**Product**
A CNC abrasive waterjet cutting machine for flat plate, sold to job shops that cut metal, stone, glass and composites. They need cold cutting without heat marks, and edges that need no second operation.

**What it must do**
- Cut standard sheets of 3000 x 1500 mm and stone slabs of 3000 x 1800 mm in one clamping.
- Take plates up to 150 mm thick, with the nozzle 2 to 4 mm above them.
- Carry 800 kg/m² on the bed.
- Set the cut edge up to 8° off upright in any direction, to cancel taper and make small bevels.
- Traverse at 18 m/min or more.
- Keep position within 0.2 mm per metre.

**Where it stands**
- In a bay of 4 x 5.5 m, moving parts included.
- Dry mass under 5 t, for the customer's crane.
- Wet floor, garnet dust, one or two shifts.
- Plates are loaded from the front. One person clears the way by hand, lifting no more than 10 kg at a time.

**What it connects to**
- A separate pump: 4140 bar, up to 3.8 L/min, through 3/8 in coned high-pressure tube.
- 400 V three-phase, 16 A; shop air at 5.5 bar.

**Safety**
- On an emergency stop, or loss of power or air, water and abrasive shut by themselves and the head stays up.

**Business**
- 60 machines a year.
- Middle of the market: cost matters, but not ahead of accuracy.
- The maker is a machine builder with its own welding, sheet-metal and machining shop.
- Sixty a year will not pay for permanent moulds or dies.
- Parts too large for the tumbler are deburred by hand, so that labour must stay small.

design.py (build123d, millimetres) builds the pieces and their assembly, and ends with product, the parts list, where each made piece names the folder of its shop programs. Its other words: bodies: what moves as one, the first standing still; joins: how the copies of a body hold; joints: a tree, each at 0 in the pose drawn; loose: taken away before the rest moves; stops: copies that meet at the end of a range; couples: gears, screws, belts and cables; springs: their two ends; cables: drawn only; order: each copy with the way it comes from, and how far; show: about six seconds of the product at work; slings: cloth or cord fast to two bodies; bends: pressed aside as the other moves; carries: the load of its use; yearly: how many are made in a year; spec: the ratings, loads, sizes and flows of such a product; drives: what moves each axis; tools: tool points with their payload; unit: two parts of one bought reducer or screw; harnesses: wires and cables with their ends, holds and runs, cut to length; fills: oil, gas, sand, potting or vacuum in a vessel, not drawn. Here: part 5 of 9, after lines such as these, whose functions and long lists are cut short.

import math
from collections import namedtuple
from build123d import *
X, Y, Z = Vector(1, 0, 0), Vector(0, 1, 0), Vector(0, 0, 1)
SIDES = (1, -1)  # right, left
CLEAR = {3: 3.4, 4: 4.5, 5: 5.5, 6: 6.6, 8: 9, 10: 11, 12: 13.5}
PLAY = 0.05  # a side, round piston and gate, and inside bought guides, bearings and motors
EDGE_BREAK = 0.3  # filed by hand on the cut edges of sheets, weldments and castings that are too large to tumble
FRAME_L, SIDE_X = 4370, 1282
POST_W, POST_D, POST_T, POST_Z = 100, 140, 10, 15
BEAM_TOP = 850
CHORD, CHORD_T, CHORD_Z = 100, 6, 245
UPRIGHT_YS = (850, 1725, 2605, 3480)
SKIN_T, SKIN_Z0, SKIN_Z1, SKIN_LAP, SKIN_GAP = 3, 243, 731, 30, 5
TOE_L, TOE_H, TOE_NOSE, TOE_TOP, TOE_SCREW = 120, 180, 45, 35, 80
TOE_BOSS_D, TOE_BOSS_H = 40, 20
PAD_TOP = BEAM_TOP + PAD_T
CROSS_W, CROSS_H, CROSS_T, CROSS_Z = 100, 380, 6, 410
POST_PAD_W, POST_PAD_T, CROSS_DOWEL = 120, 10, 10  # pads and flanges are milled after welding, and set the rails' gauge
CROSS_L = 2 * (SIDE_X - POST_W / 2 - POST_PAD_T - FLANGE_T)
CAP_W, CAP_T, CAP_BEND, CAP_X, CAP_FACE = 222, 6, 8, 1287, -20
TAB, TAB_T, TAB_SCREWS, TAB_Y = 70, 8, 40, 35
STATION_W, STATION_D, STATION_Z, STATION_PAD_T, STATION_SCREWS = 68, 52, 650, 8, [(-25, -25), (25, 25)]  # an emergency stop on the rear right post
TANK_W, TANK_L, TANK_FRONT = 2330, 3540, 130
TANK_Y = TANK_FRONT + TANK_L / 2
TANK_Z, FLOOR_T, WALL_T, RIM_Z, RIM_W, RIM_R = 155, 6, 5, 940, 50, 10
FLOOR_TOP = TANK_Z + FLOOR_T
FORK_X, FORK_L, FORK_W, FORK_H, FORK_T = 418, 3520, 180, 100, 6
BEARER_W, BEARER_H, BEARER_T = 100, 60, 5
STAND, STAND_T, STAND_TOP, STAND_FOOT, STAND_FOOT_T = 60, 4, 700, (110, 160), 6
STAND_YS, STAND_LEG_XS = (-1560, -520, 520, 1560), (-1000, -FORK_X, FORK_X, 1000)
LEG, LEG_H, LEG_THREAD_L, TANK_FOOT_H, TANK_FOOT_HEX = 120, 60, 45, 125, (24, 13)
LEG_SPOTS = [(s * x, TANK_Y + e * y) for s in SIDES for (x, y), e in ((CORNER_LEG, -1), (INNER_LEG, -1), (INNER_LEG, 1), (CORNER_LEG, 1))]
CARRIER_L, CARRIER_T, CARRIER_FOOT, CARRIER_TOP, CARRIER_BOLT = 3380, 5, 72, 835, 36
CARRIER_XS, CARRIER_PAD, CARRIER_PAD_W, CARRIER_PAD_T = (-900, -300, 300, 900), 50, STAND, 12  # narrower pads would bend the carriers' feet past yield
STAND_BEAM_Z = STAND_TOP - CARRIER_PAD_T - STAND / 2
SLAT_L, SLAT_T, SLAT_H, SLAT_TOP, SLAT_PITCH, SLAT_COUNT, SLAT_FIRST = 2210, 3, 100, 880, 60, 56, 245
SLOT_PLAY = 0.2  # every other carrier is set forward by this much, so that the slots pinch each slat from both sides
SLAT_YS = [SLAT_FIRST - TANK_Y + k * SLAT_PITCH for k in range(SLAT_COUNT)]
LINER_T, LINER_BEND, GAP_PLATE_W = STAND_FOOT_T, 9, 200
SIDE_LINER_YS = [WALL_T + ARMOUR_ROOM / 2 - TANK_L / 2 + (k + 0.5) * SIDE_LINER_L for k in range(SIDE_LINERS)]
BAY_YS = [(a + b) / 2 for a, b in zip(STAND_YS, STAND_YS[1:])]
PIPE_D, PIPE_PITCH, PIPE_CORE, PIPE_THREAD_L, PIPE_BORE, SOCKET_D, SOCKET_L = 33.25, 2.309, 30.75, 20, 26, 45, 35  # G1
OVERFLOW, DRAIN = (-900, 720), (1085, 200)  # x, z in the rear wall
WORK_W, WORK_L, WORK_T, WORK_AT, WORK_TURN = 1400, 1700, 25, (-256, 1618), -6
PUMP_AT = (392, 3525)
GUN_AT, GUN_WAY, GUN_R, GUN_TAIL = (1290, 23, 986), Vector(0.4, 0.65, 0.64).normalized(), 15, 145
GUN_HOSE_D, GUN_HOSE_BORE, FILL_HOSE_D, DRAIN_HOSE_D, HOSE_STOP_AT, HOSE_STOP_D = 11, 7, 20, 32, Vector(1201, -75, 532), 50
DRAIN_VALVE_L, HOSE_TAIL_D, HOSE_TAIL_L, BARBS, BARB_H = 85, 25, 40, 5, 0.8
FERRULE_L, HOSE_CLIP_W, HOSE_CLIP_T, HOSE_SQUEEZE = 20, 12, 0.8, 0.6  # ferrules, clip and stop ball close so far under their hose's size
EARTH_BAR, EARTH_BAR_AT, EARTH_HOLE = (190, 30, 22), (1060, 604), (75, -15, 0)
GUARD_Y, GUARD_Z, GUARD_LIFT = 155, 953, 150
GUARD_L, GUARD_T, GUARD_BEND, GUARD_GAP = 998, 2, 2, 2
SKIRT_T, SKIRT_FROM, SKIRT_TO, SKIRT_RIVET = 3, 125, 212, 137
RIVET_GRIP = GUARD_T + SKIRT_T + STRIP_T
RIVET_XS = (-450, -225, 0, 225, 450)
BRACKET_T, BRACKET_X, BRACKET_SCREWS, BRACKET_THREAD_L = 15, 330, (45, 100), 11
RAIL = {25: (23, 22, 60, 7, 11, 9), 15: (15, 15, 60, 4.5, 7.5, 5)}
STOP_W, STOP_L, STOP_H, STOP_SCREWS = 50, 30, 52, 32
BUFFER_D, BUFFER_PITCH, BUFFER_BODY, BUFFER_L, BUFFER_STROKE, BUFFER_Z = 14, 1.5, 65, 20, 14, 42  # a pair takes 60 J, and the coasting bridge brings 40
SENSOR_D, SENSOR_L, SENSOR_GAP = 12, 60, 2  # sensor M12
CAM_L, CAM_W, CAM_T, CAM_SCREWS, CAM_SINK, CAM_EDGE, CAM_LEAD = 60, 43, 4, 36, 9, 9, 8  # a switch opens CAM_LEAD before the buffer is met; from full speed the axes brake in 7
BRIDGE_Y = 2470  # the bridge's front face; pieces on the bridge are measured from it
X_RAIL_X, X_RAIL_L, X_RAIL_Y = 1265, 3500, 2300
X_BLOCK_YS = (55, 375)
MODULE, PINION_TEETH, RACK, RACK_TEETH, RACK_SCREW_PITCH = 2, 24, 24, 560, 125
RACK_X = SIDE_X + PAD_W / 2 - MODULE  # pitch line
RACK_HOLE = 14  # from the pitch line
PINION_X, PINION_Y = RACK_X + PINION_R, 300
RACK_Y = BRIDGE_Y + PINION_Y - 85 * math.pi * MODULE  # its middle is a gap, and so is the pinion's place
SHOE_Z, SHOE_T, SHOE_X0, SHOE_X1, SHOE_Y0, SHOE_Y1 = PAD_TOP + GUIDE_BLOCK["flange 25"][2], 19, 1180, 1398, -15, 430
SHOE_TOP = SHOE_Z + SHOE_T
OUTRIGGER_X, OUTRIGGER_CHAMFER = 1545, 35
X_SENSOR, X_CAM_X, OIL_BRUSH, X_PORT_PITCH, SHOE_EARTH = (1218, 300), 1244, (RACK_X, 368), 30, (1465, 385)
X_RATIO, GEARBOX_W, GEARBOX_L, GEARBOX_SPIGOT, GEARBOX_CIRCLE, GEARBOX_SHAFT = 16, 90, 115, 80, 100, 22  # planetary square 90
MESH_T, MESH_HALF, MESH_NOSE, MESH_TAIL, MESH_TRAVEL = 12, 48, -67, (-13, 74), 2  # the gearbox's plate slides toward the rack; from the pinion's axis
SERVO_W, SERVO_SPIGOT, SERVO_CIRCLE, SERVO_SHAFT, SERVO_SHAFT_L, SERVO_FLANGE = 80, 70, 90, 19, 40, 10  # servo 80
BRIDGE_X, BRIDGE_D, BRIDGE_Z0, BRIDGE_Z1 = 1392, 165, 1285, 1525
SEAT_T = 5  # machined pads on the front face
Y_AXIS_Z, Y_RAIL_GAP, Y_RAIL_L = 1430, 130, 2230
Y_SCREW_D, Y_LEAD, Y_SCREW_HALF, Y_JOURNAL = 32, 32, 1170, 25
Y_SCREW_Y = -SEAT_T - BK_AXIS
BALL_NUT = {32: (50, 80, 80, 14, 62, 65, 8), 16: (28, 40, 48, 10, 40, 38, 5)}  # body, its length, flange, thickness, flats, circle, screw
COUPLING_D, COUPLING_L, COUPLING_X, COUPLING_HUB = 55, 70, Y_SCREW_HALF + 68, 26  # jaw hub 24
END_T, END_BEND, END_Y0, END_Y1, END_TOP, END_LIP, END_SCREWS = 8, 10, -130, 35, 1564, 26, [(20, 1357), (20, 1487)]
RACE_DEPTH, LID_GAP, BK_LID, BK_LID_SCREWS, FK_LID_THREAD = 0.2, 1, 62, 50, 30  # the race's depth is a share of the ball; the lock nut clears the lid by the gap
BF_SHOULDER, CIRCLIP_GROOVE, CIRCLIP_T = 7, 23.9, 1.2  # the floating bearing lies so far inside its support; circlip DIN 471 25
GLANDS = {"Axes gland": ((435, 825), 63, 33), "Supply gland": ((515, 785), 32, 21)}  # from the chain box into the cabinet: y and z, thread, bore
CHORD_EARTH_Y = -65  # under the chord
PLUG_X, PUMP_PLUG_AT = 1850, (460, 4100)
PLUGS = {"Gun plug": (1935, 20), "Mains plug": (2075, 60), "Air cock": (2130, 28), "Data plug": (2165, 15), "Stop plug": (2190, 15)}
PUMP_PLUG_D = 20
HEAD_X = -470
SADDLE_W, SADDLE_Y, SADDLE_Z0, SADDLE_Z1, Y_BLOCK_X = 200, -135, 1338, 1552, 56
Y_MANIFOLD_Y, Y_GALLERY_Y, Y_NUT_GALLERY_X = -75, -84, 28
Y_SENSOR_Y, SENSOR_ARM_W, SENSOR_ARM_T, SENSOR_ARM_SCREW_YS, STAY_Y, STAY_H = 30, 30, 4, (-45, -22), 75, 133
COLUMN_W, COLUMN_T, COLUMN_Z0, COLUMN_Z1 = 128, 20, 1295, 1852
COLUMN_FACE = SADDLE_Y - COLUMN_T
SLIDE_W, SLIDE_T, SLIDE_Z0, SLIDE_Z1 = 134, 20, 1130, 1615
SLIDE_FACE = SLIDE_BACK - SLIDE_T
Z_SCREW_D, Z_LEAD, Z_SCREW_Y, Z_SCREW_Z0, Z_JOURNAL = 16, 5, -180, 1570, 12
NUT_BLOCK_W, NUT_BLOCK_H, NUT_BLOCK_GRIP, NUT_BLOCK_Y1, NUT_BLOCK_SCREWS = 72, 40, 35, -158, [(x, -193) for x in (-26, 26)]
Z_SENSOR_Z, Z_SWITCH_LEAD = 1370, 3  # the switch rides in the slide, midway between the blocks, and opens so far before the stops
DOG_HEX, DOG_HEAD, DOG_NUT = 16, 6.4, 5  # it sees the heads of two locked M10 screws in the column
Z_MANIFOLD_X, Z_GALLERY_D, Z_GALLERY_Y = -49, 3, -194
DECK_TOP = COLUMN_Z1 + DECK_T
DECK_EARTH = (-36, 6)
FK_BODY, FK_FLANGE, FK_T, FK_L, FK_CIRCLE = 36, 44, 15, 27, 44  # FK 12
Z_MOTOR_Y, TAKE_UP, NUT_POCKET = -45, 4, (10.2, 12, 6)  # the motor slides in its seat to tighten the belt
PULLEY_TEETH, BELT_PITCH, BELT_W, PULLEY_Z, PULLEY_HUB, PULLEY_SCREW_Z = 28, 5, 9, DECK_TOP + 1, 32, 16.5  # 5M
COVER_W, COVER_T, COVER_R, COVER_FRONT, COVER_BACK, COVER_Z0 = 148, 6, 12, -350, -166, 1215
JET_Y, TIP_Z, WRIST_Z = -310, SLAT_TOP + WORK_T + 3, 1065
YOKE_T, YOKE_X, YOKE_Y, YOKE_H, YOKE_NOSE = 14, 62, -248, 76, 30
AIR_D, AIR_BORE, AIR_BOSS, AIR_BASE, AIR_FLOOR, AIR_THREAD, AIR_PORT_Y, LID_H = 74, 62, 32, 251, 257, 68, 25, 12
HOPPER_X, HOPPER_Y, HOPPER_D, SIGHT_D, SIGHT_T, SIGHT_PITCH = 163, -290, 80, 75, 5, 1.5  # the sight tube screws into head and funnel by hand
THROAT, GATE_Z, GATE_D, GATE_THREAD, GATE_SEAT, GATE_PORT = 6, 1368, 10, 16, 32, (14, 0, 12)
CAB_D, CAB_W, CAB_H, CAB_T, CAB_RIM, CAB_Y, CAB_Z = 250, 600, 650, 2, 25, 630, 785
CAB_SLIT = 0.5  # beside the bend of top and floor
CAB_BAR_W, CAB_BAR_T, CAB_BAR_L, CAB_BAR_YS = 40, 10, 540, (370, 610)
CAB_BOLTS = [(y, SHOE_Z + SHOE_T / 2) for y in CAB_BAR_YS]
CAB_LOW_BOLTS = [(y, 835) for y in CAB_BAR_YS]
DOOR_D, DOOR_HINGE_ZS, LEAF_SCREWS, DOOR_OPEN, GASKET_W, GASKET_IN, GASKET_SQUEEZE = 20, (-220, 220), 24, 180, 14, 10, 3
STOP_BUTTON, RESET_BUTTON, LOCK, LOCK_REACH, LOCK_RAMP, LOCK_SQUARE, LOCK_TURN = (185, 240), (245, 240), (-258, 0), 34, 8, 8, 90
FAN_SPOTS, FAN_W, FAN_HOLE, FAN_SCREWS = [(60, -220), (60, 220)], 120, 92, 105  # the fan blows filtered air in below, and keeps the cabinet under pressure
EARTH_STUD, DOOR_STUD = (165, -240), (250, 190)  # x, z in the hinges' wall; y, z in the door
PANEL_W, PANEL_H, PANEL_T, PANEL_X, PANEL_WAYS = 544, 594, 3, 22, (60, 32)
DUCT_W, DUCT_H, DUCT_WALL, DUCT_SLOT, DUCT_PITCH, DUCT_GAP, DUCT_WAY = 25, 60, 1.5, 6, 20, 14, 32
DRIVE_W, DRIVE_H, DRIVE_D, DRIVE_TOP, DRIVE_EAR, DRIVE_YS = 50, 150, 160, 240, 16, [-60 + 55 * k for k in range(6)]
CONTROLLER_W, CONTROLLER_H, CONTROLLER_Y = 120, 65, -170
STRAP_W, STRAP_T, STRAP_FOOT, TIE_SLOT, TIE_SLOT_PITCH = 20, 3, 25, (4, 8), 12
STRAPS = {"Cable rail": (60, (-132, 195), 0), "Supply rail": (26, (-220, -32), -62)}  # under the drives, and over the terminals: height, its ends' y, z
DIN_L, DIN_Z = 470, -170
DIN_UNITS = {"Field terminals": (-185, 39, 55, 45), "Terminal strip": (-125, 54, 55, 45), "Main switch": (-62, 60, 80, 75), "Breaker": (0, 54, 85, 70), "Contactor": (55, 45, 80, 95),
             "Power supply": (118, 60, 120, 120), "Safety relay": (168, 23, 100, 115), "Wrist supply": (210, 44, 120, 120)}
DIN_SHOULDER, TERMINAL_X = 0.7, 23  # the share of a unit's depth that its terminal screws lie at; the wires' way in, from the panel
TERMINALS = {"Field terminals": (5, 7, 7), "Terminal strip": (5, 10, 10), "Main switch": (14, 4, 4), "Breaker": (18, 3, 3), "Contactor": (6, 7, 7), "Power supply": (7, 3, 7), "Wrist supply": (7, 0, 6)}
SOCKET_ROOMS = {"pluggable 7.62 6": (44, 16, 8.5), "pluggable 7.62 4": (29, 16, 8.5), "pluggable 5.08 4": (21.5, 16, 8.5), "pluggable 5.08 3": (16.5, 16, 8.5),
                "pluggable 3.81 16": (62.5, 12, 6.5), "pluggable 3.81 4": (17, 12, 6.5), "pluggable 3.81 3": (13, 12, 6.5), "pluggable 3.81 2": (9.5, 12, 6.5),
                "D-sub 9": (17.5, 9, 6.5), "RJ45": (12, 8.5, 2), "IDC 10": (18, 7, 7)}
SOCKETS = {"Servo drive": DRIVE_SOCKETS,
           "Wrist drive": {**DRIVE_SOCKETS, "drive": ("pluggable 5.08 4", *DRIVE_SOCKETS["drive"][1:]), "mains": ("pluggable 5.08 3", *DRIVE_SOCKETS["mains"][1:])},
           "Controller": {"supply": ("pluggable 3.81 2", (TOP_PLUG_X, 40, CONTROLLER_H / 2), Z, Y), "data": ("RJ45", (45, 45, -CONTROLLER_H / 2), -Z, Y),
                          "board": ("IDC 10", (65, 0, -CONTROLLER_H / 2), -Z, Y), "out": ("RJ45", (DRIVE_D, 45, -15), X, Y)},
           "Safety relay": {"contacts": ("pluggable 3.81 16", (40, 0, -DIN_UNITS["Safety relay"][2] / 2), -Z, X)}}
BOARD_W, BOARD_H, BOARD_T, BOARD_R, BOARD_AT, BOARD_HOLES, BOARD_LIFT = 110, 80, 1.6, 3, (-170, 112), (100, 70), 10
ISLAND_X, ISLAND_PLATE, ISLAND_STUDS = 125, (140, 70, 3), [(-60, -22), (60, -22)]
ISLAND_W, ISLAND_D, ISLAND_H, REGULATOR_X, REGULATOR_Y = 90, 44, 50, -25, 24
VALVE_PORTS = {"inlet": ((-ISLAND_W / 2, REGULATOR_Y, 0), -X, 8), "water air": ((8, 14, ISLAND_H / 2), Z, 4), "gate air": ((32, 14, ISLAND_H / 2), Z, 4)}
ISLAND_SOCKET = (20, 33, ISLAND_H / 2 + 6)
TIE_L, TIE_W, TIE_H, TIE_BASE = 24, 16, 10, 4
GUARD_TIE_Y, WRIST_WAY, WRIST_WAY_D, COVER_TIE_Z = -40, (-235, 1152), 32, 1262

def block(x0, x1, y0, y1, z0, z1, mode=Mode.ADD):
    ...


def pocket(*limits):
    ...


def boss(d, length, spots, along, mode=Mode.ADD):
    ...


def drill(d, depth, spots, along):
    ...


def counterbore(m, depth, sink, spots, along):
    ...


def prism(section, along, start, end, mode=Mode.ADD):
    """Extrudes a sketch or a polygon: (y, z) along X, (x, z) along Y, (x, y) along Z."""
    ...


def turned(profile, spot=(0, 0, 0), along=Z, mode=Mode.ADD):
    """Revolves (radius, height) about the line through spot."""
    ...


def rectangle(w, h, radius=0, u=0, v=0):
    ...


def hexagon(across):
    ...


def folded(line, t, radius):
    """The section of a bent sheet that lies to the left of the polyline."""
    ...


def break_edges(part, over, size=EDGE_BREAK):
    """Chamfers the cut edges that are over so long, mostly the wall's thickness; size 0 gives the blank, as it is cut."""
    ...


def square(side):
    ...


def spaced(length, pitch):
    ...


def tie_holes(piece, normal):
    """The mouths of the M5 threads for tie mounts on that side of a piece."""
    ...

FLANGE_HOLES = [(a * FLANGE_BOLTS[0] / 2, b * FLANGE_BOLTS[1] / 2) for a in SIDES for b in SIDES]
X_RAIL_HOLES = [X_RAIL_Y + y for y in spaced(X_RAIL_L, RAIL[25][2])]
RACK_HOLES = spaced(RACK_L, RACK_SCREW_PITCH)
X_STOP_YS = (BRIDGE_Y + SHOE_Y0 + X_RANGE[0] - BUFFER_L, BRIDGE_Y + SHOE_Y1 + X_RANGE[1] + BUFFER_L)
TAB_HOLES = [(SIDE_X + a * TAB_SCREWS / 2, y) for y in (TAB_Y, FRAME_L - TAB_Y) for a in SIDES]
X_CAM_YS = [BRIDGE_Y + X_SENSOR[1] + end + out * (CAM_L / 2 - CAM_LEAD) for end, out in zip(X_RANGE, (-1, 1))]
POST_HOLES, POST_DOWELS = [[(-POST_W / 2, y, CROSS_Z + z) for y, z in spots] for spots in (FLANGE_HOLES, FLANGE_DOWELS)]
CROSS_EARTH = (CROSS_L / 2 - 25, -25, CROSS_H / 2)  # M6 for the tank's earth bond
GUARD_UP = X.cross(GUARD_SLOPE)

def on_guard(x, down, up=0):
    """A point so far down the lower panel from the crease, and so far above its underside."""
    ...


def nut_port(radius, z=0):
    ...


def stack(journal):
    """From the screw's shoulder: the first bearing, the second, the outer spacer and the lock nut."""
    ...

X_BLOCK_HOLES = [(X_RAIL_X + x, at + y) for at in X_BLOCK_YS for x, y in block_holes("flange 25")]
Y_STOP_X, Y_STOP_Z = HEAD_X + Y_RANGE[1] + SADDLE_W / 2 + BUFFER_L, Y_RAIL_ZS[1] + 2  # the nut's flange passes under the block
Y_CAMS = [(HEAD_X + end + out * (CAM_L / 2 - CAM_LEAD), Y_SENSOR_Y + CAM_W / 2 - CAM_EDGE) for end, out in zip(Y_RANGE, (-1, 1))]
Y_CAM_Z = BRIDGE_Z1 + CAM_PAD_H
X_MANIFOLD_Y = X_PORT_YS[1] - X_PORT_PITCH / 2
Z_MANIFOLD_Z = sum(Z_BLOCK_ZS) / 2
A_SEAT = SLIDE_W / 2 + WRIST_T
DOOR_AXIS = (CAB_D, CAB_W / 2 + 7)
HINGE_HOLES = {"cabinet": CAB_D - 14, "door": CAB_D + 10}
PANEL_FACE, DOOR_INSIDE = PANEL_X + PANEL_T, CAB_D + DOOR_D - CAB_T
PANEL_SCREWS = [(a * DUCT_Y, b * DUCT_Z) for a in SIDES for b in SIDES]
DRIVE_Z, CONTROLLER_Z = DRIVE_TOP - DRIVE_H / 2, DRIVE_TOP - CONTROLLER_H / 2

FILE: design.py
DRIVE_HOLES = [(y, z + a * (h + DRIVE_EAR) / 2) for y, z, h in [*[(y, DRIVE_Z, DRIVE_H) for y in DRIVE_YS], (CONTROLLER_Y, CONTROLLER_Z, CONTROLLER_H)] for a in SIDES]
DIN_HOLES = [(a * (DIN_L / 2 - 12), DIN_Z) for a in SIDES]
STRAP_HOLES = {name: [(y + out * (STRAP_FOOT - 9), z) for y, out in zip(ys, (-1, 1))] for name, (_, ys, z) in STRAPS.items()}
UNIT_HOLES = sum(STRAP_HOLES.values(), DRIVE_HOLES)
BOARD_SCREWS = [(a * BOARD_HOLES[0] / 2, b * BOARD_HOLES[1] / 2) for a in SIDES for b in SIDES]
PANEL_THREADS = [(5, PANEL_T, [(0, y, z) for y, z in UNIT_HOLES + DIN_HOLES] + [(0, y, z) for _, y, z in tie_holes("Mounting panel", X)], X),
                 (3, PANEL_T, [(0, BOARD_AT[0] + u, BOARD_AT[1] + v) for u, v in BOARD_SCREWS], X)]
RAIL_THREADS = (5, STRAP_T, tie_holes("Cable rail", X), -X)
ISOLATOR = (DIN_UNITS["Main switch"][0], DIN_Z)
DEVICE_SPOTS = (STOP_BUTTON, ISOLATOR, LOCK, RESET_BUTTON)
DOOR_HOLES = [(CLEAR[4], CAB_T, [(DOOR_D, y + u, z + v) for y, z in FAN_SPOTS for u, v in square(FAN_SCREWS)], -X),
              (CLEAR[5], CAB_T, [(HINGE_HOLES["door"] - CAB_D, CAB_W / 2, z + a * LEAF_SCREWS / 2) for z in DOOR_HINGE_ZS for a in SIDES], -Y)]
CAB_FOLDS = [(CAB_D, CAB_W / 2 - CAB_RIM), (CAB_D, CAB_W / 2), (0, CAB_W / 2), (0, -CAB_W / 2), (CAB_D, -CAB_W / 2), (CAB_D, CAB_RIM - CAB_W / 2)]
CAB_END_FOLDS = [(CAB_D, -CAB_RIM), (CAB_D, 0), (CAB_T, 0)]
DOOR_FOLDS = [[(0, -half), (DOOR_D, -half), (DOOR_D, half), (0, half)] for half in (CAB_W / 2, CAB_H / 2)]
STRAP_FOLDS = {name: [(0, y1 + STRAP_FOOT), (0, y1 - STRAP_T), (h - STRAP_T, y1 - STRAP_T), (h - STRAP_T, y0 + STRAP_T), (0, y0 + STRAP_T), (0, y0 - STRAP_FOOT)] for name, (h, (y0, y1), _) in STRAPS.items()}
CAB_BAR_HOLES = [(CLEAR[8], CAB_BOLTS[0][1] - CAB_Z), (CLEAR[6], CAB_LOW_BOLTS[0][1] - CAB_Z)]

LOCK_L, LOCK_CAM_T = DOOR_D + CAB_T, 4


def make_cabinet(edge=EDGE_BREAK):
    """Back, sides and their rims."""
    with BuildPart() as part:
        prism(folded(CAB_FOLDS, CAB_T, CAB_T), Z, -CAB_H / 2, CAB_H / 2)
        break_edges(part, CAB_T, edge)
        for d, z in CAB_BAR_HOLES:
            drill(d, CAB_T, [(0, y - CAB_Y, z) for y in CAB_BAR_YS], X)
        for (y, z), thread, _ in GLANDS.values():
            drill(thread + 0.5, CAB_T, [(0, y - CAB_Y, z - CAB_Z)], X)
        drill(CLEAR[6], CAB_T, [(0, y, z) for y, z in PANEL_SCREWS], X)
        drill(CLEAR[5], CAB_T, [(HINGE_HOLES["cabinet"], CAB_W / 2, z + a * LEAF_SCREWS / 2) for z in DOOR_HINGE_ZS for a in SIDES], -Y)
        drill(6, CAB_T, [(EARTH_STUD[0], CAB_W / 2, EARTH_STUD[1])] + [(ISLAND_X + x, CAB_W / 2, z) for x, z in ISLAND_STUDS], -Y)
    return part.part


def make_cabinet_end():
    """Top or floor, with its rim. Its ears fill the corners behind the side rims; the seams and the two relief slits are welded tight."""
    half, rim, bend = CAB_W / 2 - CAB_T, CAB_W / 2 - CAB_RIM, CAB_D - 2 * CAB_T
    with BuildPart() as part:
        prism(folded(CAB_END_FOLDS, CAB_T, CAB_T), Y, -rim, rim)
        side = [(bend - 1, rim + CAB_SLIT), (CAB_D - CAB_T, rim + CAB_SLIT), (CAB_D - CAB_T, half, CAB_T), (CAB_T, half, CAB_T)]
        prism(side + [(x, -y, *r) for x, y, *r in side[::-1]], Z, -CAB_T, 0)
    return part.part


def make_cabinet_bar():
    """Stiffens the back, which the cabinet hangs by."""
    with BuildPart() as part:
        prism(rectangle(CAB_BAR_W, CAB_BAR_L), X, 0, CAB_BAR_T)
        for d, z in CAB_BAR_HOLES:
            drill(d, CAB_BAR_T, [(0, 0, z)], X)
    return part.part


def make_cabinet_door(edge=EDGE_BREAK):
    """With 22 holes for two buttons, the isolator's handle and the lock; its corners are open by the sheet's thickness."""
    with BuildPart() as part:
        for folds, along, half in zip(DOOR_FOLDS, (Z, Y), (CAB_H / 2, CAB_W / 2)):
            prism(folded(folds, CAB_T, CAB_T), along, 2 * CAB_T - half, half - 2 * CAB_T)
        for y, z in FAN_SPOTS:
            prism(rectangle(FAN_HOLE + 0.5, FAN_HOLE + 0.5, 2, y, z), X, 0, DOOR_D, Mode.SUBTRACT)
        break_edges(part, DOOR_D, edge)
        drill(22.5, CAB_T, [(DOOR_D, y, z) for y, z in DEVICE_SPOTS], -X)
        drill(6, CAB_T, [(DOOR_D, *DOOR_STUD)], -X)
        for holes in DOOR_HOLES:
            drill(*holes)
    return part.part


def make_door_seal():
    """Drawn free: the rim squeezes it."""
    with BuildPart() as part:
        for inset, mode in ((GASKET_IN, Mode.ADD), (GASKET_IN + GASKET_W, Mode.SUBTRACT)):
            prism(rectangle(CAB_W - 2 * inset, CAB_H - 2 * inset, 28 - inset), X, CAB_D - GASKET_SQUEEZE, DOOR_INSIDE, mode)
    return part.part


def air_filter(depth):
    """From the door's face: a louvred frame with its mat, and so much behind it."""
    with BuildPart() as part:
        prism(rectangle(FAN_W, FAN_W, 6), Z, 0, 12)
        prism(rectangle(FAN_HOLE, FAN_HOLE, 2), Z, -depth, 0)
        for v in spaced(FAN_HOLE, 12):
            prism([(v - 5, 12), (v + 1, 12), (v + 7, 4), (v + 1, 4)], X, 2 - FAN_HOLE / 2, FAN_HOLE / 2 - 2, Mode.SUBTRACT)
        drill(FAN_HOLE - 8, depth - 2, [(0, 0, -depth)], Z)
        boss(34, depth - 2, [(0, 0, -depth)], Z)
        drill(4, 8, [(u, v, 0) for u, v in square(FAN_SCREWS)], Z)
    return part.part


def cable_gland(name):
    """Split, to go round a bundle; from the chain box's side, where its cap can be reached, with the thread to -z.
    Its slit rubber insert has a hole for each line; they are drawn as one bore"""
    _, thread, bore = GLANDS[name]
    with BuildPart() as part:
        turned([(0, -14), (thread / 2, -14), (thread / 2, 0), (thread / 2 + 2, 0), (thread / 2 + 2, 21, 4), (0, 21)])
        prism(hexagon(thread + 5), Z, 0, 10)
        drill(bore, 35, [(0, 0, -14)], Z)
    return part.part


def gland_nut(name):
    thread = GLANDS[name][1]
    with BuildPart() as part:
        prism(hexagon(thread + 7), Z, 0, 6)
        drill(thread, 6, [(0, 0, 0)], Z)
    return part.part


def hinge_leaf(which):
    """About the pin; the cabinet's leaf carries it."""
    hole, face = HINGE_HOLES[which] - DOOR_AXIS[0], CAB_W / 2 - DOOR_AXIS[1]
    with BuildPart() as part:
        block(math.copysign(6.5, hole), hole + math.copysign(7, hole), face, face + 7, -20, 20)
        for z0, z1 in ((-20, -8), (8, 20)) if hole < 0 else ((-7.9, 7.9),):
            block(0, math.copysign(7, hole), face + 2, face + 7, z0, z1)
            boss(12, z1 - z0, [(0, 0, z0)], Z)
        boss(6 if hole < 0 else 6 + 2 * PLAY, 40, [(0, 0, -20)], Z, Mode.ADD if hole < 0 else Mode.SUBTRACT)
        drill(5, 7, [(hole, face, a * LEAF_SCREWS / 2) for a in SIDES], Y)
    return part.part


def make_panel_pillar():
    """Tapped M6 at both ends."""
    with BuildPart() as part:
        prism(hexagon(10), Z, 0, PANEL_X - CAB_T)
        drill(6, PANEL_X - CAB_T, [(0, 0, 0)], Z)
    return part.part


def make_mounting_panel():
    with BuildPart() as part:
        prism(rectangle(PANEL_W, PANEL_H, 5), X, 0, PANEL_T)
        drill(CLEAR[6], PANEL_T, [(0, y, z) for y, z in PANEL_SCREWS], X)
        for d, ((y, z), _, _) in zip(PANEL_WAYS, GLANDS.values()):
            drill(d, PANEL_T, [(0, y - CAB_Y, z - CAB_Z)], X)
        for holes in PANEL_THREADS:
            drill(*holes)
    return part.part


def strap(name):
    with BuildPart() as part:
        prism(folded(STRAP_FOLDS[name], STRAP_T, STRAP_T), Z, -STRAP_W / 2, STRAP_W / 2)
        drill(CLEAR[5], STRAP_T, [(0, y, 0) for y, _ in STRAP_HOLES[name]], X)
    return part.part


def make_cable_rail():
    """Carries the tie mounts of the motors' cables."""
    with BuildPart() as part:
        add(strap("Cable rail"))
        drill(*RAIL_THREADS)
    return part.part


def make_supply_rail():
    """Takes the strain off the terminals and the air fittings; the ties go through its slots."""
    height, (y0, y1), _ = STRAPS["Supply rail"]
    with BuildPart() as part:
        add(strap("Supply rail"))
        for y in spaced(y1 - y0 - 3 * TIE_SLOT_PITCH, TIE_SLOT_PITCH):
            prism(rectangle(*TIE_SLOT, 1, (y0 + y1) / 2 + y), X, height - STRAP_T, height, Mode.SUBTRACT)
    return part.part


def wire_duct(half, side, ways):
    """Along z, with its lid and slotted walls; on one side fingers are broken out where a bundle leaves."""
    length = 2 * (half - DUCT_GAP)
    slots = [(s, z, DUCT_SLOT) for z in spaced(length, DUCT_PITCH) for s in SIDES if s != side or all(abs(z - way) > DUCT_WAY / 2 + DUCT_SLOT for way in ways)]
    with BuildPart() as part:
        prism(rectangle(DUCT_H, DUCT_W, 1, DUCT_H / 2), Z, -length / 2, length / 2)
        prism(rectangle(DUCT_H - 2 * DUCT_WALL, DUCT_W - 2 * DUCT_WALL, 0, DUCT_H / 2), Z, -length / 2, length / 2, Mode.SUBTRACT)
        add([Solid.make_box(DUCT_H - 16, DUCT_W / 2, wide, Plane((10, min(0, s) * DUCT_W / 2, z - wide / 2))) for s, z, wide in slots + [(side, way, DUCT_WAY) for way in ways]], mode=Mode.SUBTRACT)
    return part.part


def sockets(name):
    for plug, mouth, out, row in SOCKETS.get(name, {}).values():
        with Locations(Plane(mouth, row, out)):
            Box(*SOCKET_ROOMS[plug], align=(Align.CENTER, Align.CENTER, Align.MAX), mode=Mode.SUBTRACT)


def panel_unit(name, w, h):
    """A drive or the controller, with an ear above and below, vents in its sides, a display and three keys."""
    with BuildPart() as part:
        block(0, 3, -w / 2, w / 2, -h / 2 - DRIVE_EAR, h / 2 + DRIVE_EAR)
        prism(rectangle(w, h, 2), X, 3, DRIVE_D)
        pocket(DRIVE_D - 1, DRIVE_D, -15, 15, h / 2 - 20, h / 2 - 8)
        boss(6, 1, [(DRIVE_D, y, h / 2 - 28) for y in (-10, 0, 10)], X)
        with Locations(*[(DRIVE_D / 2 + x, s * w / 2, 0) for x in spaced(DRIVE_D - 40, 15) for s in SIDES]):
            Box(5, 4, h - 30, mode=Mode.SUBTRACT)
        drill(CLEAR[5], 3, [(0, 0, a * (h + DRIVE_EAR) / 2) for a in SIDES], X)
        sockets(name)
    return part.part


def make_interface_board():
    """Between the controller's 5 V pins and the 24 V of switches, valves and lubricator; its relay starts the pump."""
    with BuildPart() as part:
        prism(rectangle(BOARD_W, BOARD_H, BOARD_R), Z, 0, BOARD_T)
        drill(3.2, BOARD_T, [(u, v, 0) for u, v in BOARD_SCREWS], Z)
    return part.part


def make_board_pillar():
    """M3, male and female."""
    with BuildPart() as part:
        prism(hexagon(5.5), Z, 0, BOARD_LIFT)
        boss(3, 5, [(0, 0, 0)], -Z)
        drill(3, 7, [(0, 0, BOARD_LIFT)], -Z)
    return part.part


def make_din_rail():
    """35 x 7.5."""
    with BuildPart() as part:
        prism(folded([(6.5, 17.5), (6.5, 13.5), (0, 13.5), (0, -13.5), (6.5, -13.5), (6.5, -17.5)], 1, 0.8), Y, -DIN_L / 2, DIN_L / 2)
        drill(CLEAR[5], 1, [(0, a * (DIN_L / 2 - 12), 0) for a in SIDES], X)
    return part.part


def terminal_ys(name, side):
    """The ways on the top (1) or the underside (-1) of a unit on the DIN rail."""
    pitch, *ways = TERMINALS[name]
    return spaced(ways[side < 0] * pitch, pitch)


def din_unit(name):
    """The case that snaps onto the rail, with a mouth and a screw's well for each terminal."""
    _, w, h, d = DIN_UNITS[name]
    shoulder = DIN_SHOULDER * d
    prism([(4, -h / 2), (shoulder, -h / 2), (shoulder, -h / 4), (d, -h / 4), (d, h / 4), (shoulder, h / 4), (shoulder, h / 2), (4, h / 2), (4, 17), (6.5, 17), (6.5, 17.55), (7.5, 17.55),
           (7.5, -17.55), (6.5, -17.55), (6.5, -17), (4, -17)], Y, -w / 2, w / 2)
    for side in [s for s in SIDES if name in TERMINALS and terminal_ys(name, s)]:
        mouth = min(TERMINALS[name][0] - 1.5, 6)
        drill(mouth, 2, [(TERMINAL_X, y, side * h / 2) for y in terminal_ys(name, side)], Z * -side)
        drill(mouth, 6, [(shoulder, y, side * (h / 2 - 7)) for y in terminal_ys(name, side)], -X)
    sockets(name)
    return w, h, d


def pole_seams(name):
    """Between the ways, across the unit's front."""
    _, _, h, d = DIN_UNITS[name]
    with Locations(*[(d, y + TERMINALS[name][0] / 2, 0) for y in terminal_ys(name, 1)[:-1]]):
        Box(2, 0.6, h, mode=Mode.SUBTRACT)


def make_main_switch():
    """Its shaft enters the handle in the door, which locks the door while it is on."""
    with BuildPart() as part:
        _, _, d = din_unit("Main switch")
        boss(22, 8, [(d, 0, 0)], X)
        block(d, CAB_D - 15 - PANEL_FACE, -3, 3, -3, 3)
    return part.part


def make_breaker():
    """One bar joins its three toggles."""
    with BuildPart() as part:
        w, _, d = din_unit("Breaker")
        pole_seams("Breaker")
        for y in terminal_ys("Breaker", 1):
            prism([(d, -8), (d + 9, 4), (d + 9, 9), (d, 6)], Y, y - 4, y + 4)
        block(d + 6, d + 12, 3 - w / 2, w / 2 - 3, 4, 10)
    return part.part


def make_contactor():
    """Its armature shows in a window."""
    with BuildPart() as part:
        _, _, d = din_unit("Contactor")
        pocket(d - 4, d, -8, 8, -9, 9)
        block(d - 4, d - 1, -5, 5, -1, 7)
    return part.part


def power_supply(name):
    """With vents in its sides, a trimmer and a lamp."""
    with BuildPart() as part:
        w, h, d = din_unit(name)
        with Locations(*[(45 + x, s * w / 2, 0) for x in spaced(70, 10) for s in SIDES]):
            Box(4, 3, h - 40, mode=Mode.SUBTRACT)
        drill(6, 3, [(d, -12, 0)], -X)
        boss(4, 1, [(d, 12, 0)], X)
    return part.part


def make_safety_relay():
    """With lamps for its supply and both channels."""
    with BuildPart() as part:
        _, _, d = din_unit("Safety relay")
        boss(3, 1, [(d, 0, z) for z in (-10, 0, 10)], X)
    return part.part


def terminal_strip(name):
    with BuildPart() as part:
        din_unit(name)
        pole_seams(name)
    return part.part


def make_valve_island():
    """A filter-regulator with gauge, knob, bowl and drain, and two valve slices with hand overrides and a silencer."""
    (w, h, t), half = ISLAND_PLATE, ISLAND_H / 2
    with BuildPart() as part:
        prism(rectangle(w, h, 5), Y, 0, t)
        drill(CLEAR[6], t, [(x, 0, z) for x, z in ISLAND_STUDS], Y)
        prism(rectangle(ISLAND_W, ISLAND_H, 2), Y, t, ISLAND_D)
        turned([(0, 0), (17, 0), (17, 65, 10), (4, 65), (4, 78), (0, 78)], (REGULATOR_X, REGULATOR_Y, -half), -Z)
        turned([(0, 0), (14, 0), (14, 32, 3), (0, 32)], (REGULATOR_X, REGULATOR_Y, half))
        turned([(0, 0), (14, 0), (14, 12), (12.5, 12), (12.5, 10), (0, 10)], (REGULATOR_X, ISLAND_D, 0), Y)
        boss(14, 30, [(ISLAND_SOCKET[0], REGULATOR_Y, -half)], -Z)
        boss(12, ISLAND_SOCKET[2], [ISLAND_SOCKET], -Z)
        for spot, out, size in VALVE_PORTS.values():
            drill(size + 0.2, 2, [spot], -out)
            if out == Z:
                boss(6, 2, [(spot[0], ISLAND_D, 0)], Y)
                pocket(spot[0] - 12.3, spot[0] - 11.7, ISLAND_D - 1, ISLAND_D, -half, half)
    return part.part


def panel_device(head):
    """A 22 device from the panel's face, with its thread behind."""
    with BuildPart() as part:
        turned([(0, -45), (9, -45), (9, -14), (11, -14), (11, 0), *head])
    return part.part


def make_stop_button():
    return panel_device([(30, 0), (30, 1.5), (14, 1.5), (14, 18), (20, 20), (20, 32, 8), (0, 32)])


def make_reset_button():
    return panel_device([(15, 0), (15, 11, 1), (12, 11), (12, 10), (0, 10)])


def make_isolator():
    with BuildPart() as part:
        add(panel_device([(32, 0), (32, 6), (24, 6), (24, 14), (0, 14)]))
        block(-26, 26, -6, 6, 12, 32)
        drill(11, 14, [(0, 0, -45)], Z)
    return part.part


def make_door_lock():
    """Two lugs behind it stop the cam."""
    with BuildPart() as part:
        turned([(6, -LOCK_L), (11, -LOCK_L), (11, 0), (14, 0), (14, 5, 1), (8, 5), (8, -4), (6, -4)])
        for x0, x1, y0, y1 in ((6.5, 8, -7, -5), (-7, -5, 6.5, 8)):
            block(x0, x1, y0, y1, -LOCK_L - LOCK_CAM_T, -LOCK_L)
    return part.part


def make_lock_spindle():
    with BuildPart() as part:
        turned([(0, -LOCK_L), (6 - PLAY, -LOCK_L), (6 - PLAY, PLAY - 4), (8 - PLAY, PLAY - 4), (8 - PLAY, -2), (0, -2)])
        prism(rectangle(7, 7), Z, -2, 4)  # for the key
        prism(rectangle(LOCK_SQUARE - 0.2, LOCK_SQUARE - 0.2, 1), Z, 0.5 - LOCK_L - LOCK_CAM_T, -LOCK_L)
        drill(6, 12, [(0, 0, -LOCK_L - LOCK_CAM_T)], Z)
    return part.part


def make_lock_cam():
    """Turns behind the cabinet's rim; the ramps on its sides and tip draw the door onto the seal."""
    back, edge, flat = -LOCK_CAM_T - 2, -GASKET_SQUEEZE - 2, 11 - LOCK_RAMP
    with BuildPart() as part:
        prism([(-11, back), (11, back), (11, edge), (flat, 0), (-flat, 0), (-11, edge)], X, 13, LOCK_REACH)
        prism([(LOCK_REACH - LOCK_RAMP, 0), (LOCK_REACH, edge), (LOCK_REACH, 0)], Y, -11, 11, Mode.SUBTRACT)
        boss(15, LOCK_CAM_T, [(0, 0, 0)], -Z)
        block(0, 13, -5, 5, -LOCK_CAM_T, 0)
        prism(rectangle(LOCK_SQUARE, LOCK_SQUARE, 1), Z, -LOCK_CAM_T, 0, Mode.SUBTRACT)
    return part.part


def make_earth_stud():
    """Pressed in from outside."""
    with BuildPart() as part:
        turned([(0, 0), (3, 0), (3, 15.4), (2.4, 16), (0, 16)])
    return part.part


def tie_mount(screwed):
    """A saddle along x, with a tunnel for the tie at each end."""
    with BuildPart() as part:
        prism(rectangle(TIE_L, TIE_W, 2), Z, 0, TIE_H)
        for s in SIDES:
            pocket(s * 5.5, s * 10.5, -TIE_W, TIE_W, TIE_H - 4.5, TIE_H - 2)
        if screwed:
            counterbore(5, TIE_H, TIE_H - TIE_BASE, [(0, 0, TIE_H)], -Z)
    return part.part


# ======== Where the copies stand ========

def upright(spot, along, across=None):
    """The piece's z along that way."""
    return Plane(origin=spot, x_dir=across, z_dir=along).location


def screws(frame, spots, along):
    """Heads on the spots, shanks along that way."""
    return [frame * upright(spot, -along) for spot in spots]


GROUND, HALF_TURN = Location(), Rot(0, 0, 180)
TANK = Pos(0, TANK_Y, 0)
BRIDGE = Pos(0, BRIDGE_Y, 0)
CARRIAGE = BRIDGE * Pos(HEAD_X, 0, 0)
HEAD = CARRIAGE * Pos(0, JET_Y, TIP_Z)
WRIST = CARRIAGE * Pos(0, JET_Y, WRIST_Z)
HOPPER = CARRIAGE * Pos(HOPPER_X, HOPPER_Y, 0)
CABINET = BRIDGE * Pos(OUTRIGGER_X, CAB_Y, CAB_Z)
GUARDS = [Pos(s * (GUARD_L + GUARD_GAP) / 2, GUARD_Y, GUARD_Z) for s in SIDES]
ENDS = [GROUND, Pos(0, FRAME_L, 0) * HALF_TURN]  # front, rear
POST_YS = (POST_D / 2, FRAME_L - POST_D / 2)
POSTS = [Pos(s * SIDE_X, y, 0) * Rot(0, 0, 90 - 90 * s) for s in SIDES for y in POST_YS]
STATION = upright((SIDE_X, FRAME_L + STATION_PAD_T, STATION_Z), Y, -X)
TOES = [end * Pos(s * e * SIDE_X, 0, POST_Z + TOE_H / 2) for s in SIDES for end, e in zip(ENDS, SIDES)]
TOE_FEET = [(toe * Pos(0, -TOE_SCREW, 0)).position for toe in TOES]
CARRIER_BOLTS = [(x + CARRIER_BOLT, y) for y in STAND_YS for x in CARRIER_XS]
X_STOPS = [Pos(s * X_RAIL_X, y, PAD_TOP) * turn for s in SIDES for y, turn in zip(X_STOP_YS, (GROUND, HALF_TURN))]
Y_STOPS = [BRIDGE * upright((s * Y_STOP_X, -SEAT_T, Y_STOP_Z), -Y, Z * s) for s in SIDES]
GEARBOXES = [BRIDGE * Pos(s * PINION_X, PINION_Y, SHOE_TOP + MESH_T) for s in SIDES]
DRIVE_PLATES = [box * Pos(0, 0, -MESH_T / 2) * Rot(0, 90 - 90 * s, 0) for box, s in zip(GEARBOXES, SIDES)]
PINIONS = [BRIDGE * Pos(s * PINION_X, PINION_Y, PAD_TOP) for s in SIDES]
X_MOTORS = [box * upright((0, 0, GEARBOX_L), -Z, -X) for box in GEARBOXES]
Y_MOTOR = BRIDGE * upright((BRIDGE_X + END_T, Y_SCREW_Y, Y_AXIS_Z), -X, Z)
Y_REDUCER = BRIDGE * upright((BRIDGE_X, Y_SCREW_Y, Y_AXIS_Z), -X, -Z)
Z_MOTOR = CARRIAGE * Pos(0, Z_MOTOR_Y, COLUMN_Z1)
Y_SUPPORTS = [BRIDGE * Pos(s * Y_SCREW_HALF, Y_SCREW_Y, Y_AXIS_Z) * Rot(0, 90 - 90 * s, 0) for s in SIDES]
Y_NUT = CARRIAGE * upright((SADDLE_W / 2, Y_SCREW_Y, Y_AXIS_Z), X, Z)
Z_SUPPORT = CARRIAGE * Pos(0, Z_SCREW_Y, COLUMN_Z1 - FK_T)
JOURNALS = {"Y": (Y_JOURNAL, Y_SUPPORTS[0] * upright((0, 0, 0), X, Y)), "Z": (Z_JOURNAL, Z_SUPPORT)}  # size, and the shoulder's place
FLOATING_END = Y_SUPPORTS[1] * upright((BF_SHOULDER, 0, 0), X, Y)
Z_NUT = CARRIAGE * Pos(0, Z_SCREW_Y, SLIDE_Z1 + NUT_BLOCK_H) * HALF_TURN
NUT_FITTING = Z_NUT * upright(nut_port(BALL_NUT[16][2] / 2, BALL_NUT[16][3] / 2), nut_port(1))
ACTUATORS = [WRIST * upright((A_SEAT, 0, 0), -X, Y), CARRIAGE * upright((0, YOKE_Y, WRIST_Z), -Y, -X)]
GATE = HOPPER * upright((0, GATE_SEAT, GATE_Z), Y, -X)
DOOR_HINGES = [CABINET * Pos(*DOOR_AXIS, z) for z in DOOR_HINGE_ZS]
ISLAND = CABINET * Pos(ISLAND_X, CAB_W / 2, 0)
DEVICES = [CABINET * upright((CAB_D + DOOR_D, y, z), X, -Y) for y, z in DEVICE_SPOTS]
FILTERS = [CABINET * upright((CAB_D + DOOR_D, y, z), X, Y) for y, z in FAN_SPOTS]
BOARD = CABINET * upright((PANEL_FACE + BOARD_LIFT, *BOARD_AT), X, Y)
ENTRIES = {name: BRIDGE * upright((OUTRIGGER_X, *spot), -X, Z) for name, (spot, _, _) in GLANDS.items()}
STUDS = [CABINET * upright((EARTH_STUD[0], CAB_W / 2, EARTH_STUD[1]), -Y, Z), CABINET * upright((CAB_D + DOOR_D, *DOOR_STUD), -X, Y)]
EARTH_SCREWS = [upright((SIDE_X, FRAME_L / 2 + CHORD_EARTH_Y, CHORD_Z), -Z, X), BRIDGE * Pos(*SHOE_EARTH, SHOE_TOP), Pos(0, POST_YS[0], CROSS_Z) * Pos(CROSS_EARTH),
                CARRIAGE * Pos(*DECK_EARTH, DECK_TOP), Pos(EARTH_BAR_AT[0], TANK_FRONT, EARTH_BAR_AT[1] + EARTH_BAR[2]) * Pos(EARTH_HOLE)]
# Name: the copy that it is stuck to, its place
TIE_BASES = {"box tie": ("Cabinet-1", CABINET * upright((200, CAB_W / 2 - CAB_T, -160), -Y, Z)), "door tie": ("Cabinet door-1", CABINET * upright((DOOR_INSIDE, 225, 130), -X, Z)),
             "cover": ("Z cover-1", CARRIAGE * upright((COVER_W / 2, WRIST_WAY[0], COVER_TIE_Z), X, Z)), "fan tie": ("Cabinet door-1", CABINET * upright((DOOR_INSIDE, 160, -70), -X, Z)),
             **{f"{line} {n}": ("Cabinet-1", CABINET * upright((0, y, z), -X, Y)) for line, z in (("air", 45), ("valves", 85)) for n, y in ((1, 50), (2, 255))},
             "valves 3": ("Cabinet-1", CABINET * upright((65, CAB_W / 2, 130), Y, X)), "station tie": ("Cross member-2", upright((CROSS_L / 2 - 35, POST_YS[1] + CROSS_W / 2, CROSS_Z), Y, Z)),
             **{f"chord {n + 1}": ("Side chord-1", upright((SIDE_X - 30, FRAME_L - 250 - 470 * n, CHORD_Z), -Z, Y)) for n in range(5)}}
AIR_FITTINGS = [HEAD * upright((0, AIR_PORT_Y, AIR_BASE), -Z, Y.rotate(Axis.Z, 30)), GATE * upright(GATE_PORT, X, -Y)]
LUG_GAP, EARTH_WASHER_T = 1, 0.7  # a ring terminal and a serrated washer lie under each earth nut and screw
CAP_BACK = CAP_FACE + CAP_T
GUN = Pos(*GUN_AT)
FLAP = BRIDGE * Pos(-BRIDGE_X - END_T, 0, 0)
COUPLING = BRIDGE * upright((COUPLING_X, Y_SCREW_Y, Y_AXIS_Z), X, Z)
PULLEYS = [(CARRIAGE * Pos(0, y, PULLEY_Z), bore) for y, bore in ((Z_MOTOR_Y, SERVO_SHAFT), (Z_SCREW_Y, 10))]
X_MANIFOLDS = [BRIDGE * Pos(s * X_RAIL_X, X_MANIFOLD_Y, SHOE_TOP) * Rot(0, 0, 90 * s) for s in SIDES]
Y_MANIFOLD = CARRIAGE * Pos(0, Y_MANIFOLD_Y, SADDLE_Z1)
Z_MANIFOLD = CARRIAGE * upright((Z_MANIFOLD_X, SLIDE_FACE, Z_MANIFOLD_Z), -Y, Z)
CAMS = [Pos(X_CAM_X, y, PAD_TOP) for y in X_CAM_YS] + [BRIDGE * Pos(x, y, Y_CAM_Z) * Rot(0, 0, 90) for x, y in Y_CAMS]

SENSORS = [BRIDGE * Pos(*X_SENSOR, PAD_TOP + CAM_T + SENSOR_GAP), CARRIAGE * Pos(0, Y_SENSOR_Y, Y_CAM_Z + CAM_T + SENSOR_GAP),
           CARRIAGE * upright((0, COLUMN_FACE - DOG_NUT - DOG_HEAD - SENSOR_GAP, Z_SENSOR_Z), -Y)]
BELLOWS_L = {"Left front bellows": BRIDGE_Y + SHOE_Y0 - CAP_BACK, "Left rear bellows": FRAME_L - CAP_BACK - BRIDGE_Y - SHOE_Y1,
             "Right bridge bellows": BRIDGE_X - HEAD_X - SADDLE_W / 2, "Left bridge bellows": BRIDGE_X + HEAD_X - SADDLE_W / 2}


def in_support(axis):
    """The places of a fixed support's parts along the journal."""
    journal, shoulder = JOURNALS[axis]
    first, second, outer, nut = [shoulder * Pos(0, 0, z) for z in stack(journal)]
    return {f"{axis} bearing outer": [first, second], f"{axis} bearing inner": [first, second], f"{axis} spacer": [shoulder, outer],
            f"{axis} shaft seal": [shoulder, nut * upright((0, 0, -LID_GAP), -Z)], f"{axis} support lid": [shoulder], f"{axis} lock nut": [nut]}


PLACES = {
    # frame
    "Post": POSTS,
    "Post pad": [post * Pos(-POST_W / 2 - POST_PAD_T, 0, CROSS_Z) for post in POSTS],
    "Toe": TOES,
    "Toe boss": [Pos(p.X, p.Y, POST_Z + POST_T) for p in TOE_FEET],
    "Side beam": [Pos(s * SIDE_X, FRAME_L / 2, BEAM_TOP - POST_D / 2) * Rot(0, 0, 90 - 90 * s) for s in SIDES],
    "Side chord": [Pos(s * SIDE_X, FRAME_L / 2, CHORD_Z + CHORD / 2) for s in SIDES],
    "Upright": [Pos(s * SIDE_X, y, 0) for s in SIDES for y in UPRIGHT_YS],
    "Outer skin": [Pos(s * (SIDE_X + (POST_W + SKIN_T) / 2), FRAME_L / 2, 0) for s in SIDES],
    "Inner skin": [Pos(s * (SIDE_X - (POST_W + SKIN_T) / 2), FRAME_L / 2, 0) for s in SIDES],
    "Right rail pad": [Pos(SIDE_X, 0, BEAM_TOP)],
    "Left rail pad": [Pos(-SIDE_X, 0, BEAM_TOP)],
    "Cross member": [Pos(0, y, CROSS_Z) for y in POST_YS],
    "Cross flange": [Pos(s * CROSS_L / 2, y, CROSS_Z) * Rot(0, 0, 90 - 90 * s) for y in POST_YS for s in SIDES],
    "Cross dowel": [post * upright(Vector(spot) + X * POST_T, -X) for post in POSTS for spot in POST_DOWELS],
    "Cross bolt": [p for s in SIDES for p in screws(GROUND, [(s * CROSS_L / 2, at + y, CROSS_Z + z) for at in POST_YS for y, z in FLANGE_HOLES], X * s)],
    "End cap": [end * Pos(s * CAP_X, 0, 0) for end in ENDS for s in SIDES],
    "Cap tab": [end * Pos(s * SIDE_X, 0, PAD_TOP) for end in ENDS for s in SIDES],
    "Cap screw": screws(GROUND, [(s * x, y, PAD_TOP + TAB_T) for s in SIDES for x, y in TAB_HOLES], -Z),
    "Station pad": [STATION],
    "Stop station": [STATION],
    "Station screw": screws(STATION, [(u, v, 5) for u, v in STATION_SCREWS], -Z),
    "Frame foot": [Pos(p.X, p.Y, 0) for p in TOE_FEET],
    "Frame foot nut": [Pos(p.X, p.Y, POST_Z + POST_T + TOE_BOSS_H) for p in TOE_FEET],
    # tank
    "Tank floor": [TANK * Pos(0, 0, TANK_Z)],
    "Tank front": [TANK * Pos(0, -TANK_L / 2, 0)],
    "Tank back": [TANK * Pos(0, TANK_L / 2, 0) * HALF_TURN],
    "Tank side": [TANK * turn * Pos(-TANK_W / 2, 0, 0) for turn in (HALF_TURN, GROUND)],
    "Tank corner": [TANK * turn * Pos(s * (TANK_W - WALL_T) / 2, -TANK_L / 2, 0) for turn in (GROUND, HALF_TURN) for s in SIDES],
    "Fork tube": [TANK * Pos(s * FORK_X, 0, TANK_Z - FORK_H / 2) for s in SIDES],
    "Floor bearer": [TANK * Pos(2 * FORK_X * k, y, TANK_Z - BEARER_H / 2) for y in STAND_YS[1:3] for k in (-1, 0, 1)],
    "Tank leg": [Pos(x, y, TANK_Z - LEG_H) for x, y in LEG_SPOTS],
    "Tank foot": [Pos(x, y, 0) for x, y in LEG_SPOTS],
    "Tank foot nut": [upright((x, y, TANK_Z - LEG_H), -Z) for x, y in LEG_SPOTS],
    "Tank socket": [TANK * upright((x, TANK_L / 2, z), Y) for x, z in (OVERFLOW, DRAIN)],
    "Overflow": [TANK * Pos(OVERFLOW[0], TANK_L / 2 + SOCKET_L, OVERFLOW[1])],
    "Drain valve": [TANK * Pos(DRAIN[0], TANK_L / 2 + SOCKET_L, DRAIN[1])],
    "Earth bar": [Pos(EARTH_BAR_AT[0], TANK_FRONT, EARTH_BAR_AT[1])],
    "Stand foot": [TANK * Pos(x, y, FLOOR_TOP) for y in STAND_YS for x in STAND_LEG_XS],
    "Stand leg": [TANK * Pos(x, y, 0) for y in STAND_YS for x in STAND_LEG_XS],
    "Stand beam": [TANK * Pos(0, y, STAND_BEAM_Z) for y in STAND_YS],
    "Side liner": [TANK * Pos(s * (TANK_W / 2 - WALL_T), y, FLOOR_TOP) * Rot(0, 0, 90 + 90 * s) for s in SIDES for y in SIDE_LINER_YS],
    **{f"{hand} front liner": [Pos(0, TANK_FRONT + WALL_T, FLOOR_TOP)] for hand in ("Right", "Left")},
    "Gap plate": [TANK * Pos(0, y, FLOOR_TOP + LINER_T) * (HALF_TURN if y < 0 else GROUND) for y in STAND_YS],
    "Wear plate": [TANK * Pos(0, y, FLOOR_TOP + 2 * LINER_T) for y in BAY_YS],
    "Beam shield": [TANK * Pos(0, y, STAND_BEAM_Z + STAND / 2) for y in STAND_YS[:3]],  # the jet doesn't reach the last beam
    "Slat carrier": [TANK * Pos(x, -SLOT_PLAY * (k % 2), 0) for k, x in enumerate(CARRIER_XS)],
    "Carrier bolt": screws(TANK, [(x, y, STAND_TOP + CARRIER_T) for x, y in CARRIER_BOLTS], -Z),
    "Carrier pad": [TANK * Pos(x, y, STAND_TOP) for x, y in CARRIER_BOLTS],
    "Slat": [TANK * Pos(0, y, SLAT_TOP - SLAT_H / 2) for y in SLAT_YS],
    "Workpiece": [Pos(*WORK_AT, SLAT_TOP) * Rot(0, 0, WORK_TURN)],
    "Level pump": [Pos(*PUMP_AT, SLAT_TOP)],
    "Wash gun": [GUN],
    **{name: [GROUND] for name in ("Gun hose", "Drain hose")},
    "Hose clip": [TANK * upright((DRAIN[0], TANK_L / 2 + SOCKET_L + DRAIN_VALVE_L + (HOSE_TAIL_L - HOSE_CLIP_W) / 2, DRAIN[1]), Y, Z)],
    "Hose stop": [Pos(HOSE_STOP_AT)],
    "Pump plug": [upright((*PUMP_PLUG_AT, PUMP_PLUG_D / 2), Y, Z)],
    **{name: [upright((PLUG_X, y, d / 2), X, Z)] for name, (y, d) in PLUGS.items()},
    # guards
    "Splash guard": GUARDS,
    "Guard skirt": GUARDS,
    "Skirt strip": GUARDS,
    "Skirt rivet": [p for guard in GUARDS for p in screws(guard, [on_guard(x, SKIRT_RIVET, RIVET_GRIP) for x in RIVET_XS], -GUARD_UP)],
    "Guard bracket": [guard * Pos(a * BRACKET_X, 0, 0) for guard in GUARDS for a in SIDES],
    "Guard screw": [p for guard in GUARDS for p in screws(guard, [on_guard(a * BRACKET_X, down, GUARD_T) for a in SIDES for down in BRACKET_SCREWS], -GUARD_UP)],
    # X axis
    "X rail": [Pos(s * X_RAIL_X, X_RAIL_Y, PAD_TOP) for s in SIDES],
    "X rail screw": screws(GROUND, [(s * X_RAIL_X, y, PAD_TOP + RAIL[25][1] - RAIL[25][5]) for s in SIDES for y in X_RAIL_HOLES], -Z),
    "X block": [BRIDGE * Pos(s * X_RAIL_X, y, PAD_TOP) for s in SIDES for y in X_BLOCK_YS],
    "Rack": [Pos(s * RACK_X, RACK_Y, PAD_TOP) * Rot(0, 0, 90 - 90 * s) for s in SIDES],
    "Rack screw": screws(GROUND, [(s * (RACK_X - RACK_HOLE), RACK_Y + y, PAD_TOP + RACK - 7) for s in SIDES for y in RACK_HOLES], -Z),
    "Stop block": X_STOPS + Y_STOPS,
    "Stop screw": [p for stop in X_STOPS + Y_STOPS for p in screws(stop, [(a * STOP_SCREWS / 2, -STOP_L / 2, 18) for a in SIDES], -Z)],
    "Buffer": [stop * upright((0, 0, BUFFER_Z), Y) for stop in X_STOPS + Y_STOPS],
    "Buffer nut": [stop * upright((0, -STOP_L, BUFFER_Z), -Y, X) for stop in X_STOPS + Y_STOPS],
    "Switch cam": CAMS,
    "Cam screw": [p for cam in CAMS for p in screws(cam, [(0, a * CAM_SCREWS / 2, CAM_T) for a in SIDES], -Z)],
    "End switch": SENSORS,
    "Switch nut": [BRIDGE * upright((*X_SENSOR, SHOE_Z), -Z), CARRIAGE * upright((0, Y_SENSOR_Y, SADDLE_Z1), -Z), CARRIAGE * Pos(0, Y_SENSOR_Y, SADDLE_Z1 + SENSOR_ARM_T),
                   CARRIAGE * upright((0, SLIDE_FACE, Z_SENSOR_Z), -Y, Z)],
    "Right shoe": [BRIDGE * Pos(0, 0, SHOE_Z)],
    "Left shoe": [BRIDGE * Pos(0, 0, SHOE_Z)],
    "Shoe screw": screws(BRIDGE, [(s * x, y, SHOE_TOP - 9) for s in SIDES for x, y in X_BLOCK_HOLES], -Z),
    "X manifold": X_MANIFOLDS,
